**Background**

Machine builders hang air cylinders from a pivot so that the cylinder can swing while its rod drives a lever. We make pneumatic cylinders and their accessories, and need a rear clevis mounting for the 100 mm bore: a fork for the rear cap, with its pivot pin and fixing screws. The customer already has the cylinder and the bracket.

**Goals**

- Carry 7,069 N of push and 6,625 N of pull, the cylinder's forces at 10 bar after seal friction, with a factor of 2 on yield.
- Swing 30° to each side, up to once a second, without scheduled greasing.
- Let a fitter take out and refit the pin on the machine with hand tools.
- Weigh at most 1.0 kg, screws included.

**Constraints**

- Rear cap, to ISO 15552: up to 115 mm square, with four M10 threads 16 mm deep on an 89 mm square and a spigot 55 mm across and 4 mm high. The mounting's plate must not overhang the largest cap. Screws must engage at least 10 mm without bottoming.
- Bracket eye: bore 20 H9, up to 60 mm wide.
- Clevis, to ISO 15552: gap 60 H14, width over the lugs 110 h14, pin axis 41 mm from the cap, at least 25 mm clear beneath the axis.
- Through the whole swing, the fork may reach at most 21 mm past the pin axis towards the bracket's base.
- At most 130 mm wide over the pin.
- Factory air at -10 to +60 °C, damp at times.
- 10,000 a year.
- Our lathe works from bar without a tailstock, and there is no labour for loading a turned part twice.

# The design

**What the cylinder does to the fork**

The fork turns with the cylinder, so the load stays on the cylinder's axis through the whole swing. Push, 7,069 N, presses the fork against the cap. Pull, 6,625 N, is the harder case for the body, because it has to travel from the pin down the lugs and across to four screws that stand well outside them. The pin sees its worst in push.

The standard settles much of the outline. A gap of 60 and a width of 110 leave lugs about 25 mm thick. With the axis at 41 and 25 clear beneath it, the plate can be 16 mm thick at most. I take 14, which leaves 27 mm over the deck and room for a root fillet.

**A light body with its screws far apart**

I first consider a steel plate with two lugs welded on. Solid to these outsides it holds about 220 cm³ and weighs 1.7 kg, far over the limit. Milling from solid aluminium would meet the mass if the back were pocketed, but a block of 112 x 112 x 60.5 mm weighs about 2 kg and most of it becomes chips, 10,000 times a year. That volume justifies a die, so the body is a pressure die casting in aluminium A380.

Die casting wants even walls, and a solid 25 mm lug would cool slowly and turn porous inside. I therefore core the plate and the lugs from the back, where the cap hides it. The plate keeps a 4 mm skin, a 6 mm rim, and 5 mm ribs that tie the rim to a ring round the centring recess. Each lug becomes a box with cheek walls 4 to 5 mm thick, a 4 mm boss round the bearing and a 3 mm rib under it. The cores draft by 2 to 4° so that they release. Without them the kit would weigh about 1.05 kg.

For the pull, the lug's foot matters most. With upright flanks its edge would stand 19.5 mm from the centre line, 25 mm short of the screw. I slope the flanks at 15°, which brings the toe out to 27.4 mm and cuts that lever to 17 mm. Under each toe there are only two small cores, 6 mm across and 8 deep, with 6 mm of solid plate between them leading to the screw.

The lug tops are round, at 19.5 mm radius. At 30° of swing a screw head's outer edge rises to 52.5 sin 30° - 19 cos 30° = 10 mm past the axis, so the lug tops still set the reach.

The die parts at the back face. If the outer cheeks drew with it at 1.5° of draft, each would lean by 1.2 mm over its height, more than the whole 0.87 mm band on the width. Side slides form them instead, square, at 109.6 mm over both, and core the bearing bores as well. Inside the gap no slide can draw square off the inner cheeks, so they are cast with drafted stock and milled to 60.1 mm.

Machining takes three set-ups: the back with its recess and screw holes; the inner cheeks and screw seats; then both bearing seats, reamed in line from one side. The recess is 55 H11 and 5 mm deep, 1 mm more than the spigot. Tumbling takes off the burrs.

**A pivot that runs dry**

A hard pin swinging dry in bare aluminium would gall, and plain bronze would need grease. I press a bought PTFE-lined wrapped bush, 20 x 23 x 20, into each lug. The pressure is 3,535 / (20 x 20) = 9 MPa, which is light for this lining. The seat is 23 H7, and the bush goes in 0.05 mm tight.

The bush ends flush with the outer cheek. Round it the side slide casts a relief, 30 mm across and 0.5 deep, so the pin's retainer rubs on the bush's steel end and not on the casting. A bush 25 mm long would fill the lug but stand proud of it: 110.1 mm over both ends, and 110.6 with the longest bushes, against the standard's limit of 110.0.

For the pin I weigh a head and a split pin against two circlips. A head needs thicker bar, prevents through-feed grinding, and lets the pin out on one side only. A plain pin with two grooves can be drawn either way, so circlips win.

If the eye loads the pin only at its middle, the moment is 3,535 N x 44.8 mm = 158 N m, which gives 203 MPa on a 19.95 mm pin. Soft stainless steel would not keep a factor of 2 on that, and would wear. Stainless steel 420, hardened to about 48 HRC, yields above 1,000 MPa and stands damp air without a plating that the swing would rub through.

The pin is turned complete on the bar, which is fed out in two lengths so that less of it hangs free without a tailstock. It is then hardened, centreless ground, tumbled and passivated. The grooves lie outside the bushes, where the pin carries no bending. Their inner walls are 110 mm apart, level with the widest lugs that the standard allows, which leaves 0.6 mm of end float at nominal. At 118 mm long, the pin keeps 1.8 mm of full shaft beyond each groove, where DIN 471 asks for 1.5.

**Clamping on aluminium**

Under each screw head lies a hardened washer, 20 mm across and 2 mm thick. Its seat is cut 4 mm deep, which leaves 10 mm of plate, and is open at the plate's corner, where a wall round it would thin to nothing. An M10 x 25 then reaches 25 - 10 - 2 = 13 mm into the cap. An M10 x 20 would hold by only 8 mm, and an M10 x 30 would reach 18 mm and bottom in the thread.

Torque is limited by the seat, not the screw. At 30 N m the preload is about 30 / (0.2 x 0.010) = 15 kN. A bare head, with the hole chamfered to clear its radius, would bear on 101 mm² and make 149 MPa, and A380 has about 160 MPa of proof stress. The washer bears on 219 mm², which makes 68 MPa. The usual 49 N m for class 8.8 would put 243 MPa under a bare head and sink it. At 30 N m the preload is still nine times the 1,656 N that each screw takes of the pull.

**Putting it together**

At the factory, each lug's inner cheek lies on a flat anvil while its bush is pressed in from outside until the flat punch meets the outer cheek, with its joint to the side, away from the load. One circlip goes on the pin, the pin slides through both bushes, and the second circlip follows. The four screws and their washers are packed loose, with a leaflet for the fitter and the machine's builder.

On the machine the fitter takes out the pin, seats the body on the spigot, tightens the screws crosswise on their washers, brings in the eye and refits the pin with a film of grease where the eye bears.

**Against the brief**

- Push and pull with a factor of 2: met for the pin, at 203 MPa of more than 1,000. For the body, to be tested. I estimate 56 to 74 MPa at the lug toes in full pull, a factor of at least 2.1 there; 2 MPa of it comes from the bushes, which sit 2.4 mm outside the lugs' middle. Where the seats thin the plate to 10 mm, 1,656 N x 10.5 mm on a section 21.7 mm wide makes 48 MPa. Met under the washers, where the preload makes 15 kN / 219 mm² = 68 MPa of about 160.
- Swing of 30° each way, at most 21 mm past the axis: met, 19.5 mm.
- Once a second without scheduled greasing: to be tested, for bush wear, for fatigue of the casting, and for the eye, which has no lining of its own.
- Pin removable by hand: met, with circlip pliers.
- Mass: met, about 860 g of the 1.0 kg allowed.
- Cap: met. The plate is 112 mm square against the largest cap's 115, the recess clears the spigot, and the screws engage 13 mm of 16.
- Eye: met, with a 19.95 mm pin in 20 H9 and a 60.1 mm gap.
- Clevis sizes: met, with 60.1 in the gap, 109.6 over the lugs and over the bush ends, and the axis at 41. The clearance beneath the axis is 25.5 mm even over the root fillets.
- Width over the pin: met, 118 mm of 130.
- Temperature and damp: to be tested. The circlips, screws and washers rely on zinc.
- 10,000 a year, with the pin loaded once on the lathe: met by the die and by cutting the pin complete on the bar.

Three weak spots stay open. A fitter who uses the ordinary M10 torque will crush the seats if he leaves out the washers, and even under them his 49 N m makes 112 MPa, a factor of 1.4, so the leaflet has to state the 30 N m and show the washers. The plate also needs that torque cast into it, which the model doesn't have yet. Spare screws must be M10 x 25 too, as an M10 x 20 would hold by only 8 mm under a washer, and the leaflet must say so. The pinch between plate and bracket has no guard in this kit. Whether the machine's builder will fit one is still to be asked of the customer; the leaflet has to show the builder the space that the fork sweeps.

design.py (build123d, millimetres) builds the pieces and their assembly, and ends with product, the parts list, where each made piece names the folder of its shop programs. Its other words: bodies: what moves as one, the first standing still; joins: how the copies of a body hold; joints: a tree, each at 0 in the pose drawn; order: each copy with the way it comes from, and how far; show: about six seconds of the product at work; beside: lies by the product; hosted: borne by the machine named in part_of; part_of: the larger machine; carries: the load of its use; yearly: how many are made in a year; spec: the ratings, loads, sizes and flows of such a product.

FILE: design.py
"""Rear clevis mounting MP2 for a 100 mm air cylinder to ISO 15552, with its pin and fixing screws."""
import math

from build123d import *


# Plate: its back is the ISO 15552 mounting face, size 100
PLATE = 112
PLATE_T = 14
PLATE_CORNER_R = 13
PLATE_EDGE_R = 1.5
PLATE_DRAFT = 1.5
SCREW_SQUARE = 89  # TG
SCREW_HOLE = 11
SEAT_D = 21  # round the washer; the seat is open toward the plate's corner
SEAT_DEPTH = 4  # the kit's screws reach 13 into the cap's 16 of thread
RECESS_D = 55  # H11, takes the spigot of the rear cap
RECESS_DEPTH = 5
BACK_CHAMFER = 0.5
DIE_MARK_D = 8
DIE_MARK_DEPTH = 0.3
DIE_MARK_PITCH = (28, 40)

# Lugs: the ISO 15552 clevis, size 100
GAP = 60.1  # CB 60 H14: the inner cheeks are milled square from drafted stock
OVER_LUGS = 109.6  # UB 110 h14: the outer cheeks are cast against side slides, so need no draft
PIVOT_Z = 41  # FL
LUG_T = (OVER_LUGS - GAP) / 2
LUG_X = (OVER_LUGS + GAP) / 4
LUG_R = 19.5  # MR
LUG_FLANK = 15  # degrees from upright
LUG_EDGE_R = 2
LUG_ROOT_R = 1.5

# Coring from the back
WALL = 4
RIM = 6
RIB = 5
RIB_PITCH = (GAP + RIB) / 4
POCKET_DEPTH = PLATE_T - WALL
POCKET_CORNER_R = 2.2
POCKET_FILLET = 1.5
POCKET_DRAFT = 3
CENTRE_POCKET_D = 54.4
LUG_RIB = 3  # at the back; the draft thickens it toward the bush
LUG_POCKET_W = LUG_T - 2 * WALL
LUG_POCKET_END = 24  # the flank's wall runs on down to the back and the screw boss
LUG_POCKET_DEPTH = 35
LUG_POCKET_DRAFT = 2
TOE_CORE_D = 6  # two under each toe of a lug; the solid plate between them leads the pull to the screw
TOE_CORE_DEPTH = 8
TOE_CORE_DRAFT = 4
TOE_CORE_PITCH = (12, 62)

# Wrapped bush ISO 3547 20 x 23 x 20, in a seat of H7. It is pressed in until the punch meets the
# outer cheek; its end, standing free in a relief there, is the circlip's thrust face
BUSH_BORE = 20  # CD, as fitted
BUSH_OD = 23
BUSH_PRESS = 0.05  # the seat closes outside and bore by this, the joint being shut
BUSH_L = 20
BUSH_X = (OVER_LUGS - BUSH_L) / 2
BUSH_LEAD = 1
BUSH_LEAD_ANGLE = 20
BUSH_CHAMFER = 0.3
MOUTH_D = BUSH_OD + 0.8  # the seat's lead-in
MOUTH_ANGLE = 30
RELIEF_D = 30  # clears the circlip, and stays within the boss
RELIEF_DEPTH = 0.5

# Circlip DIN 471 20 x 1.2, and its groove
CLIP_T = 1.2
CLIP_BACK = 2.6
CLIP_OFFSET = 0.2 * CLIP_BACK
CLIP_EAR = 4
CLIP_EAR_W = 5
CLIP_BLEND_R = 2
CLIP_CORNER_R = 0.15 * CLIP_BACK
CLIP_HOLE = 2
CLIP_GAP = 3
CLIP_TURN = 18  # degrees of its gap above level
GROOVE_D = 19
GROOVE_W = 1.3
GROOVE_SPAN = 110  # between the inner walls, clear of the widest lugs
CLIP_X = (GROOVE_SPAN + GROOVE_W - CLIP_T) / 2

# Pin: ISO 15552 EK
PIN_D = BUSH_BORE - 0.05  # e8
PIN_L = 118  # leaves 1.8 of full shaft beyond each groove; DIN 471 asks 1.5
PIN_CHAMFER = 0.5  # on the radius
PIN_LEAD_ANGLE = 30  # spares the bushes' lining

# Class 8.8, tightened to 30 N m, which the aluminium seats bear
SCREW_D = 10
SCREW_L = 25
SCREW_CHAMFER = 0.6
HEAD_D = 16
HEAD_H = 10
HEAD_EDGE_R = 1
SOCKET_AF = 8
SOCKET_DEPTH = 5.5
ROW_X = 65
ROW_PITCH = 20.5

# Washer ISO 7089 M10, hardened, under each screw's head
WASHER_D = 20
WASHER_BORE = 10.5
WASHER_T = 2
WASHER_ROW_X = 85

# The cylinder's rated forces at 10 bar, after seal friction, in newtons
PUSH = 7069
PULL = 6625

STANDING = (Align.CENTER, Align.CENTER, Align.MIN)


def tan(degrees):
    return math.tan(math.radians(degrees))


def flank(z):
    """Half the width of a lug at height z."""
    return LUG_R / math.cos(math.radians(LUG_FLANK)) + (PIVOT_Z - z) * tan(LUG_FLANK)


def lug_outline(foot):
    """A round top on sloping flanks, down to the height foot."""
    shoulder = Vector(0, PIVOT_Z) + Vector(LUG_R, 0).rotate(Axis.Z, LUG_FLANK)
    with BuildSketch() as outline:
        with BuildLine():
            top = ThreePointArc(shoulder, (0, PIVOT_Z + LUG_R), (-shoulder.X, shoulder.Y))
            Polyline(top @ 1, (-flank(foot), foot), (flank(foot), foot), top @ 0)
        make_face()
    return outline.sketch


def lug():
    """The lug on the +x side."""
    with BuildPart() as part:
        with BuildSketch(Plane.YZ.offset(LUG_X)):
            add(lug_outline(PLATE_T))
        extrude(amount=LUG_T / 2, both=True)
        fillet(part.edges() - part.edges().group_by(Axis.Z)[0], LUG_EDGE_R)
    return part.part


def lug_pockets():
    """The two pockets in that lug, which leave a boss round the bush and a rib under it, and the cores under its toes."""
    top = LUG_POCKET_DEPTH
    with BuildPart() as part:
        with BuildSketch(Plane.YZ.offset(LUG_X)):
            Polygon((LUG_RIB / 2, 0), (LUG_POCKET_END, 0), (flank(top) - WALL, top),
                    (LUG_RIB / 2 + top * tan(LUG_POCKET_DRAFT), top), align=None)
            with Locations((0, PIVOT_Z)):
                Circle(BUSH_OD / 2 + WALL, mode=Mode.SUBTRACT)
        extrude(amount=LUG_T, both=True)
        with BuildSketch(Plane.XZ), Locations((LUG_X, 0)):
            Trapezoid(LUG_POCKET_W, PIVOT_Z, 90 - LUG_POCKET_DRAFT, align=(Align.CENTER, Align.MIN))
        extrude(amount=PLATE / 2, both=True, mode=Mode.INTERSECT)
        fillet(part.edges() - part.edges().group_by(Axis.Z)[0], POCKET_FILLET)
        mirror(about=Plane.XZ)
        with BuildSketch(), Locations((LUG_X, 0)), GridLocations(*TOE_CORE_PITCH, 2, 2):
            Circle(TOE_CORE_D / 2)
        extrude(amount=TOE_CORE_DEPTH, taper=TOE_CORE_DRAFT)
        fillet(part.edges(Select.LAST).group_by(Axis.Z)[-1], POCKET_FILLET)
    return part.part


def plate_pockets():
    """The pockets in the plate, which leave a rim, the screw bosses, a ring round the recess and ribs that tie them."""
    with BuildPart() as part:
        with BuildSketch() as outline:
            Rectangle(GAP, PLATE - 2 * RIM)
            Circle(CENTRE_POCKET_D / 2 + WALL, mode=Mode.SUBTRACT)
            with GridLocations(RIB_PITCH, 0, 3, 1):
                Rectangle(RIB, PLATE, mode=Mode.SUBTRACT)
            fillet(outline.vertices(), POCKET_CORNER_R)
            Circle(CENTRE_POCKET_D / 2)
        extrude(amount=POCKET_DEPTH, taper=POCKET_DRAFT)
        fillet(part.edges().group_by(Axis.Z)[-1], POCKET_FILLET)
    return part.part


def casting():
    """The body without its holes and machining stock."""
    with BuildPart() as part:
        # The lugs blend into a slab, which is then trimmed to the plate's outline
        with BuildSketch():
            Rectangle(2 * PLATE, 2 * PLATE)
        extrude(amount=PLATE_T)
        with PolarLocations(0, 2):
            add(lug())
        deck = part.faces().filter_by(Plane.XY).sort_by(Axis.Z)[-1]
        fillet(deck.inner_wires().edges(), LUG_ROOT_R)
        with BuildPart(mode=Mode.SUBTRACT):
            Box(2 * PLATE, 2 * PLATE, PLATE_T + 2 * LUG_ROOT_R, align=STANDING)
            with BuildSketch():
                RectangleRounded(PLATE, PLATE, PLATE_CORNER_R)
            extrude(amount=PIVOT_Z, taper=PLATE_DRAFT, mode=Mode.SUBTRACT)
        sides = part.faces().filter_by_position(Axis.Z, 1, PLATE_T - 1)
        fillet(sides.edges().filter_by_position(Axis.Z, PLATE_T - 1, PIVOT_Z), PLATE_EDGE_R)
        # Round die marks
        with BuildSketch(Plane.XY.offset(PLATE_T)), GridLocations(*DIE_MARK_PITCH, 2, 2):
            Circle(DIE_MARK_D / 2)
        extrude(amount=-DIE_MARK_DEPTH, mode=Mode.SUBTRACT)
        # Reliefs in the outer cheeks, round the bush seats
        with Locations((0, 0, PIVOT_Z)), PolarLocations(OVER_LUGS / 2, 2), Locations(Plane.YZ):
            Hole(RELIEF_D / 2, RELIEF_DEPTH)
        # Coring
        add(plate_pockets(), mode=Mode.SUBTRACT)
        with PolarLocations(0, 2):
            add(lug_pockets(), mode=Mode.SUBTRACT)
    return part.part


def make_body():
    with BuildPart() as body:
        add(casting())
        # Recess and screw holes, from the back
        Hole(RECESS_D / 2, RECESS_DEPTH)
        Cone(RECESS_D / 2 + BACK_CHAMFER, RECESS_D / 2, BACK_CHAMFER, align=STANDING, mode=Mode.SUBTRACT)
        with Locations(Plane.YX), GridLocations(SCREW_SQUARE, SCREW_SQUARE, 2, 2):
            CounterSinkHole(SCREW_HOLE / 2, SCREW_HOLE / 2 + BACK_CHAMFER, PLATE_T, 90)
        # Screw seats, each round its washer on the inside and open at the plate's corner
        with BuildSketch(Plane.XY.offset(PLATE_T)), GridLocations(SCREW_SQUARE + SEAT_D, SCREW_SQUARE + SEAT_D, 2, 2):
            RectangleRounded(2 * SEAT_D, 2 * SEAT_D, SEAT_D / 2)
        extrude(amount=-SEAT_DEPTH, mode=Mode.SUBTRACT)
        # Bush seats, in line, each with a lead-in at the floor of its relief
        with Locations((0, 0, PIVOT_Z)), PolarLocations(OVER_LUGS / 2 - RELIEF_DEPTH, 2), Locations(Plane.YZ):
            CounterSinkHole(BUSH_OD / 2, MOUTH_D / 2, LUG_T, 2 * MOUTH_ANGLE)
    return body.part


def make_pin():
    with BuildPart() as pin:
        Cylinder(PIN_D / 2, PIN_L)
        chamfer(pin.edges().filter_by(GeomType.CIRCLE), PIN_CHAMFER / tan(PIN_LEAD_ANGLE), PIN_CHAMFER,
                reference=pin.faces().filter_by(GeomType.CYLINDER)[0])
        with BuildSketch(Plane.XY.offset(GROOVE_SPAN / 2), Plane.YX.offset(GROOVE_SPAN / 2)):
            Circle(PIN_D)
            Circle(GROOVE_D / 2, mode=Mode.SUBTRACT)
        extrude(amount=GROOVE_W, mode=Mode.SUBTRACT)
    return pin.part


def make_bush():
    # Its joint is butted shut, and lies to the side, away from the load
    with BuildPart() as bush:
        Cylinder((BUSH_OD + BUSH_PRESS) / 2, BUSH_L)
        chamfer(bush.edges().filter_by(GeomType.CIRCLE), BUSH_LEAD, BUSH_LEAD * tan(BUSH_LEAD_ANGLE),
                reference=bush.faces().filter_by(GeomType.CYLINDER)[0])
        Hole((BUSH_BORE + BUSH_PRESS) / 2)
        chamfer(bush.edges(Select.LAST).filter_by(GeomType.CIRCLE), BUSH_CHAMFER)
    return bush.part


def make_circlip():
    inner = GROOVE_D / 2
    ear_pitch = CLIP_GAP + CLIP_EAR_W
    with BuildPart() as circlip:
        with BuildSketch() as flat:
            with Locations((0, CLIP_OFFSET)):  # off centre: the ring thins toward its ears
                Circle(inner + CLIP_BACK - CLIP_OFFSET)
            Rectangle(ear_pitch + CLIP_EAR_W, GROOVE_D, align=(Align.CENTER, Align.MAX))
            Circle(inner + CLIP_EAR, mode=Mode.INTERSECT)
            fillet(flat.vertices().group_by(Axis.Y)[1], CLIP_BLEND_R)
            Circle(inner, mode=Mode.SUBTRACT)
            Rectangle(CLIP_GAP, GROOVE_D, align=(Align.CENTER, Align.MAX), mode=Mode.SUBTRACT)
            fillet(flat.vertices(), CLIP_CORNER_R)
            down = math.sqrt((inner + CLIP_EAR / 2) ** 2 - (ear_pitch / 2) ** 2)
            with Locations((0, -down)), GridLocations(ear_pitch, 0, 2, 1):
                Circle(CLIP_HOLE / 2, mode=Mode.SUBTRACT)
        extrude(amount=CLIP_T)
    return circlip.part


def make_screw():
    with BuildPart() as screw:
        Cylinder(HEAD_D / 2, HEAD_H, align=STANDING)
        fillet(screw.edges().sort_by(Axis.Z)[-1], HEAD_EDGE_R)
        with BuildSketch():
            Circle(SCREW_D / 2)
        extrude(amount=-SCREW_L)
        chamfer(screw.edges().sort_by(Axis.Z)[0], SCREW_CHAMFER)
        with BuildSketch(Plane.XY.offset(HEAD_H)):
            RegularPolygon(SOCKET_AF / 2, 6, major_radius=False)
        extrude(amount=-SOCKET_DEPTH, mode=Mode.SUBTRACT)
    return screw.part


def make_washer():
    with BuildPart() as washer:
        Cylinder(WASHER_D / 2, WASHER_T, align=STANDING)
        Hole(WASHER_BORE / 2)
    return washer.part


def on_pivot(x, turn=0):
    """A place on the pivot's axis."""
    return Location((x, 0, PIVOT_Z), (0, 90, turn))


if __name__ == "__main__":
    body, pin, bush, circlip, screw = make_body(), make_pin(), make_bush(), make_circlip(), make_screw()
    washer = make_washer()
    washer_row = [place * Location((WASHER_ROW_X, 0, 0)) for place in GridLocations(0, ROW_PITCH, 1, 4)]
    row = [place * Location((ROW_X, 0, HEAD_H), (180, 0, 0)) for place in GridLocations(0, ROW_PITCH, 1, 4)]
    assembly = Compound(children=[
        Location() * body,  # Body-1
        on_pivot(-BUSH_X) * bush,  # Bush-1
        on_pivot(BUSH_X) * bush,  # Bush-2
        on_pivot(0) * pin,  # Pin-1
        on_pivot(-CLIP_X - CLIP_T, -CLIP_TURN) * circlip,  # Circlip-1
        on_pivot(CLIP_X, -CLIP_TURN) * circlip,  # Circlip-2
        *[place * screw for place in row],  # Screw
        *[place * washer for place in washer_row],  # Washer
    ])

SCREWS = ["Screw-1", "Screw-2", "Screw-3", "Screw-4"]
WASHERS = ["Washer-1", "Washer-2", "Washer-3", "Washer-4"]
product = {
    "name": "Rear clevis cylinder mounting, ISO 15552 MP2, 100 mm bore",
    "yearly": 10000,
    "part_of": "pneumatic cylinder",
    "pieces": {
        "Body": {"folder": "body", "material": "aluminium A380", "finish": "dark grey cast aluminium"},
        "Pin": {"folder": "pin", "material": "stainless steel 420", "finish": "stainless steel"},
        "Bush": {"bought": "wrapped PTFE-lined bush ISO 3547 20 x 23 x 20, butt joint", "finish": "tin-plated steel", "grams": 15,
                 "material": "mild steel strip with sintered bronze and PTFE lining"},
        "Circlip": {"bought": "shaft circlip DIN 471 20 x 1.2, groove 19 x 1.3", "material": "spring steel",
                    "finish": "zinc steel", "grams": 1.3},
        "Screw": {"bought": f"ISO4762 M{SCREW_D}x{SCREW_L}", "finish": "zinc steel", "hosted": True},
        "Washer": {"bought": f"washer ISO 7089 M{SCREW_D}, 300 HV", "material": "hardened steel", "finish": "zinc steel",
                   "grams": 3.6},
    },
    "bodies": {"clevis": ["Body-1", "Bush-1", "Bush-2"], "pin": ["Pin-1", "Circlip-1", "Circlip-2"]},
    "joins": [["Bush-1", "Body-1", "press"], ["Bush-2", "Body-1", "press"],
              # pliers spread the circlips, which then spring into their grooves
              ["Circlip-1", "Pin-1", "snap"], ["Circlip-2", "Pin-1", "snap"]],
    # The pin also floats about 0.6 endwise, until a circlip meets its bush
    "joints": [{"name": "pivot", "type": "hinge", "on": "clevis", "moves": "pin", "at": [0, 0, PIVOT_Z], "axis": [1, 0, 0]}],
    "order": [
        {"put": ["Body-1"]},
        {"put": ["Bush-1"], "from": [-1, 0, 0], "travel": 2 * BUSH_L},
        {"put": ["Bush-2"], "from": [1, 0, 0], "travel": 2 * BUSH_L},
        {"group": "pin with circlip", "steps": [{"put": ["Pin-1"]}, {"put": ["Circlip-1"], "from": [-1, 0, 0], "travel": 15}]},
        {"put": ["@pin with circlip"], "from": [-1, 0, 0], "travel": PIN_L + 10},
        {"put": ["Circlip-2"], "from": [1, 0, 0], "travel": 15},
        {"put": SCREWS, "from": [1, 0, 0], "travel": 30},
        {"put": WASHERS, "from": [1, 0, 0], "travel": 30},
    ],
    "beside": SCREWS + WASHERS,
    "show": [{"move": {"pivot": 90}, "seconds": 1.5}, {"move": {"pivot": -90}, "seconds": 3}, {"move": {"pivot": 0}, "seconds": 1.5}],
    "carries": [{"on": ["Pin-1"], "newtons": PUSH}],
    "spec": {
        "mates": [["Body-1", "ISO mounting 100"], ["Body-1", "ISO clevis 100"]],
        "loads": [{"on": "Pin-1", "newtons": PUSH, "way": [0, 0, -1], "at": [0, 0, PIVOT_Z]},
                  {"on": "Pin-1", "newtons": PULL, "way": [0, 0, 1], "at": [0, 0, PIVOT_Z]}],
        "size": [None, PLATE, PIVOT_Z + LUG_R],
        "grams": 860,
    },
}
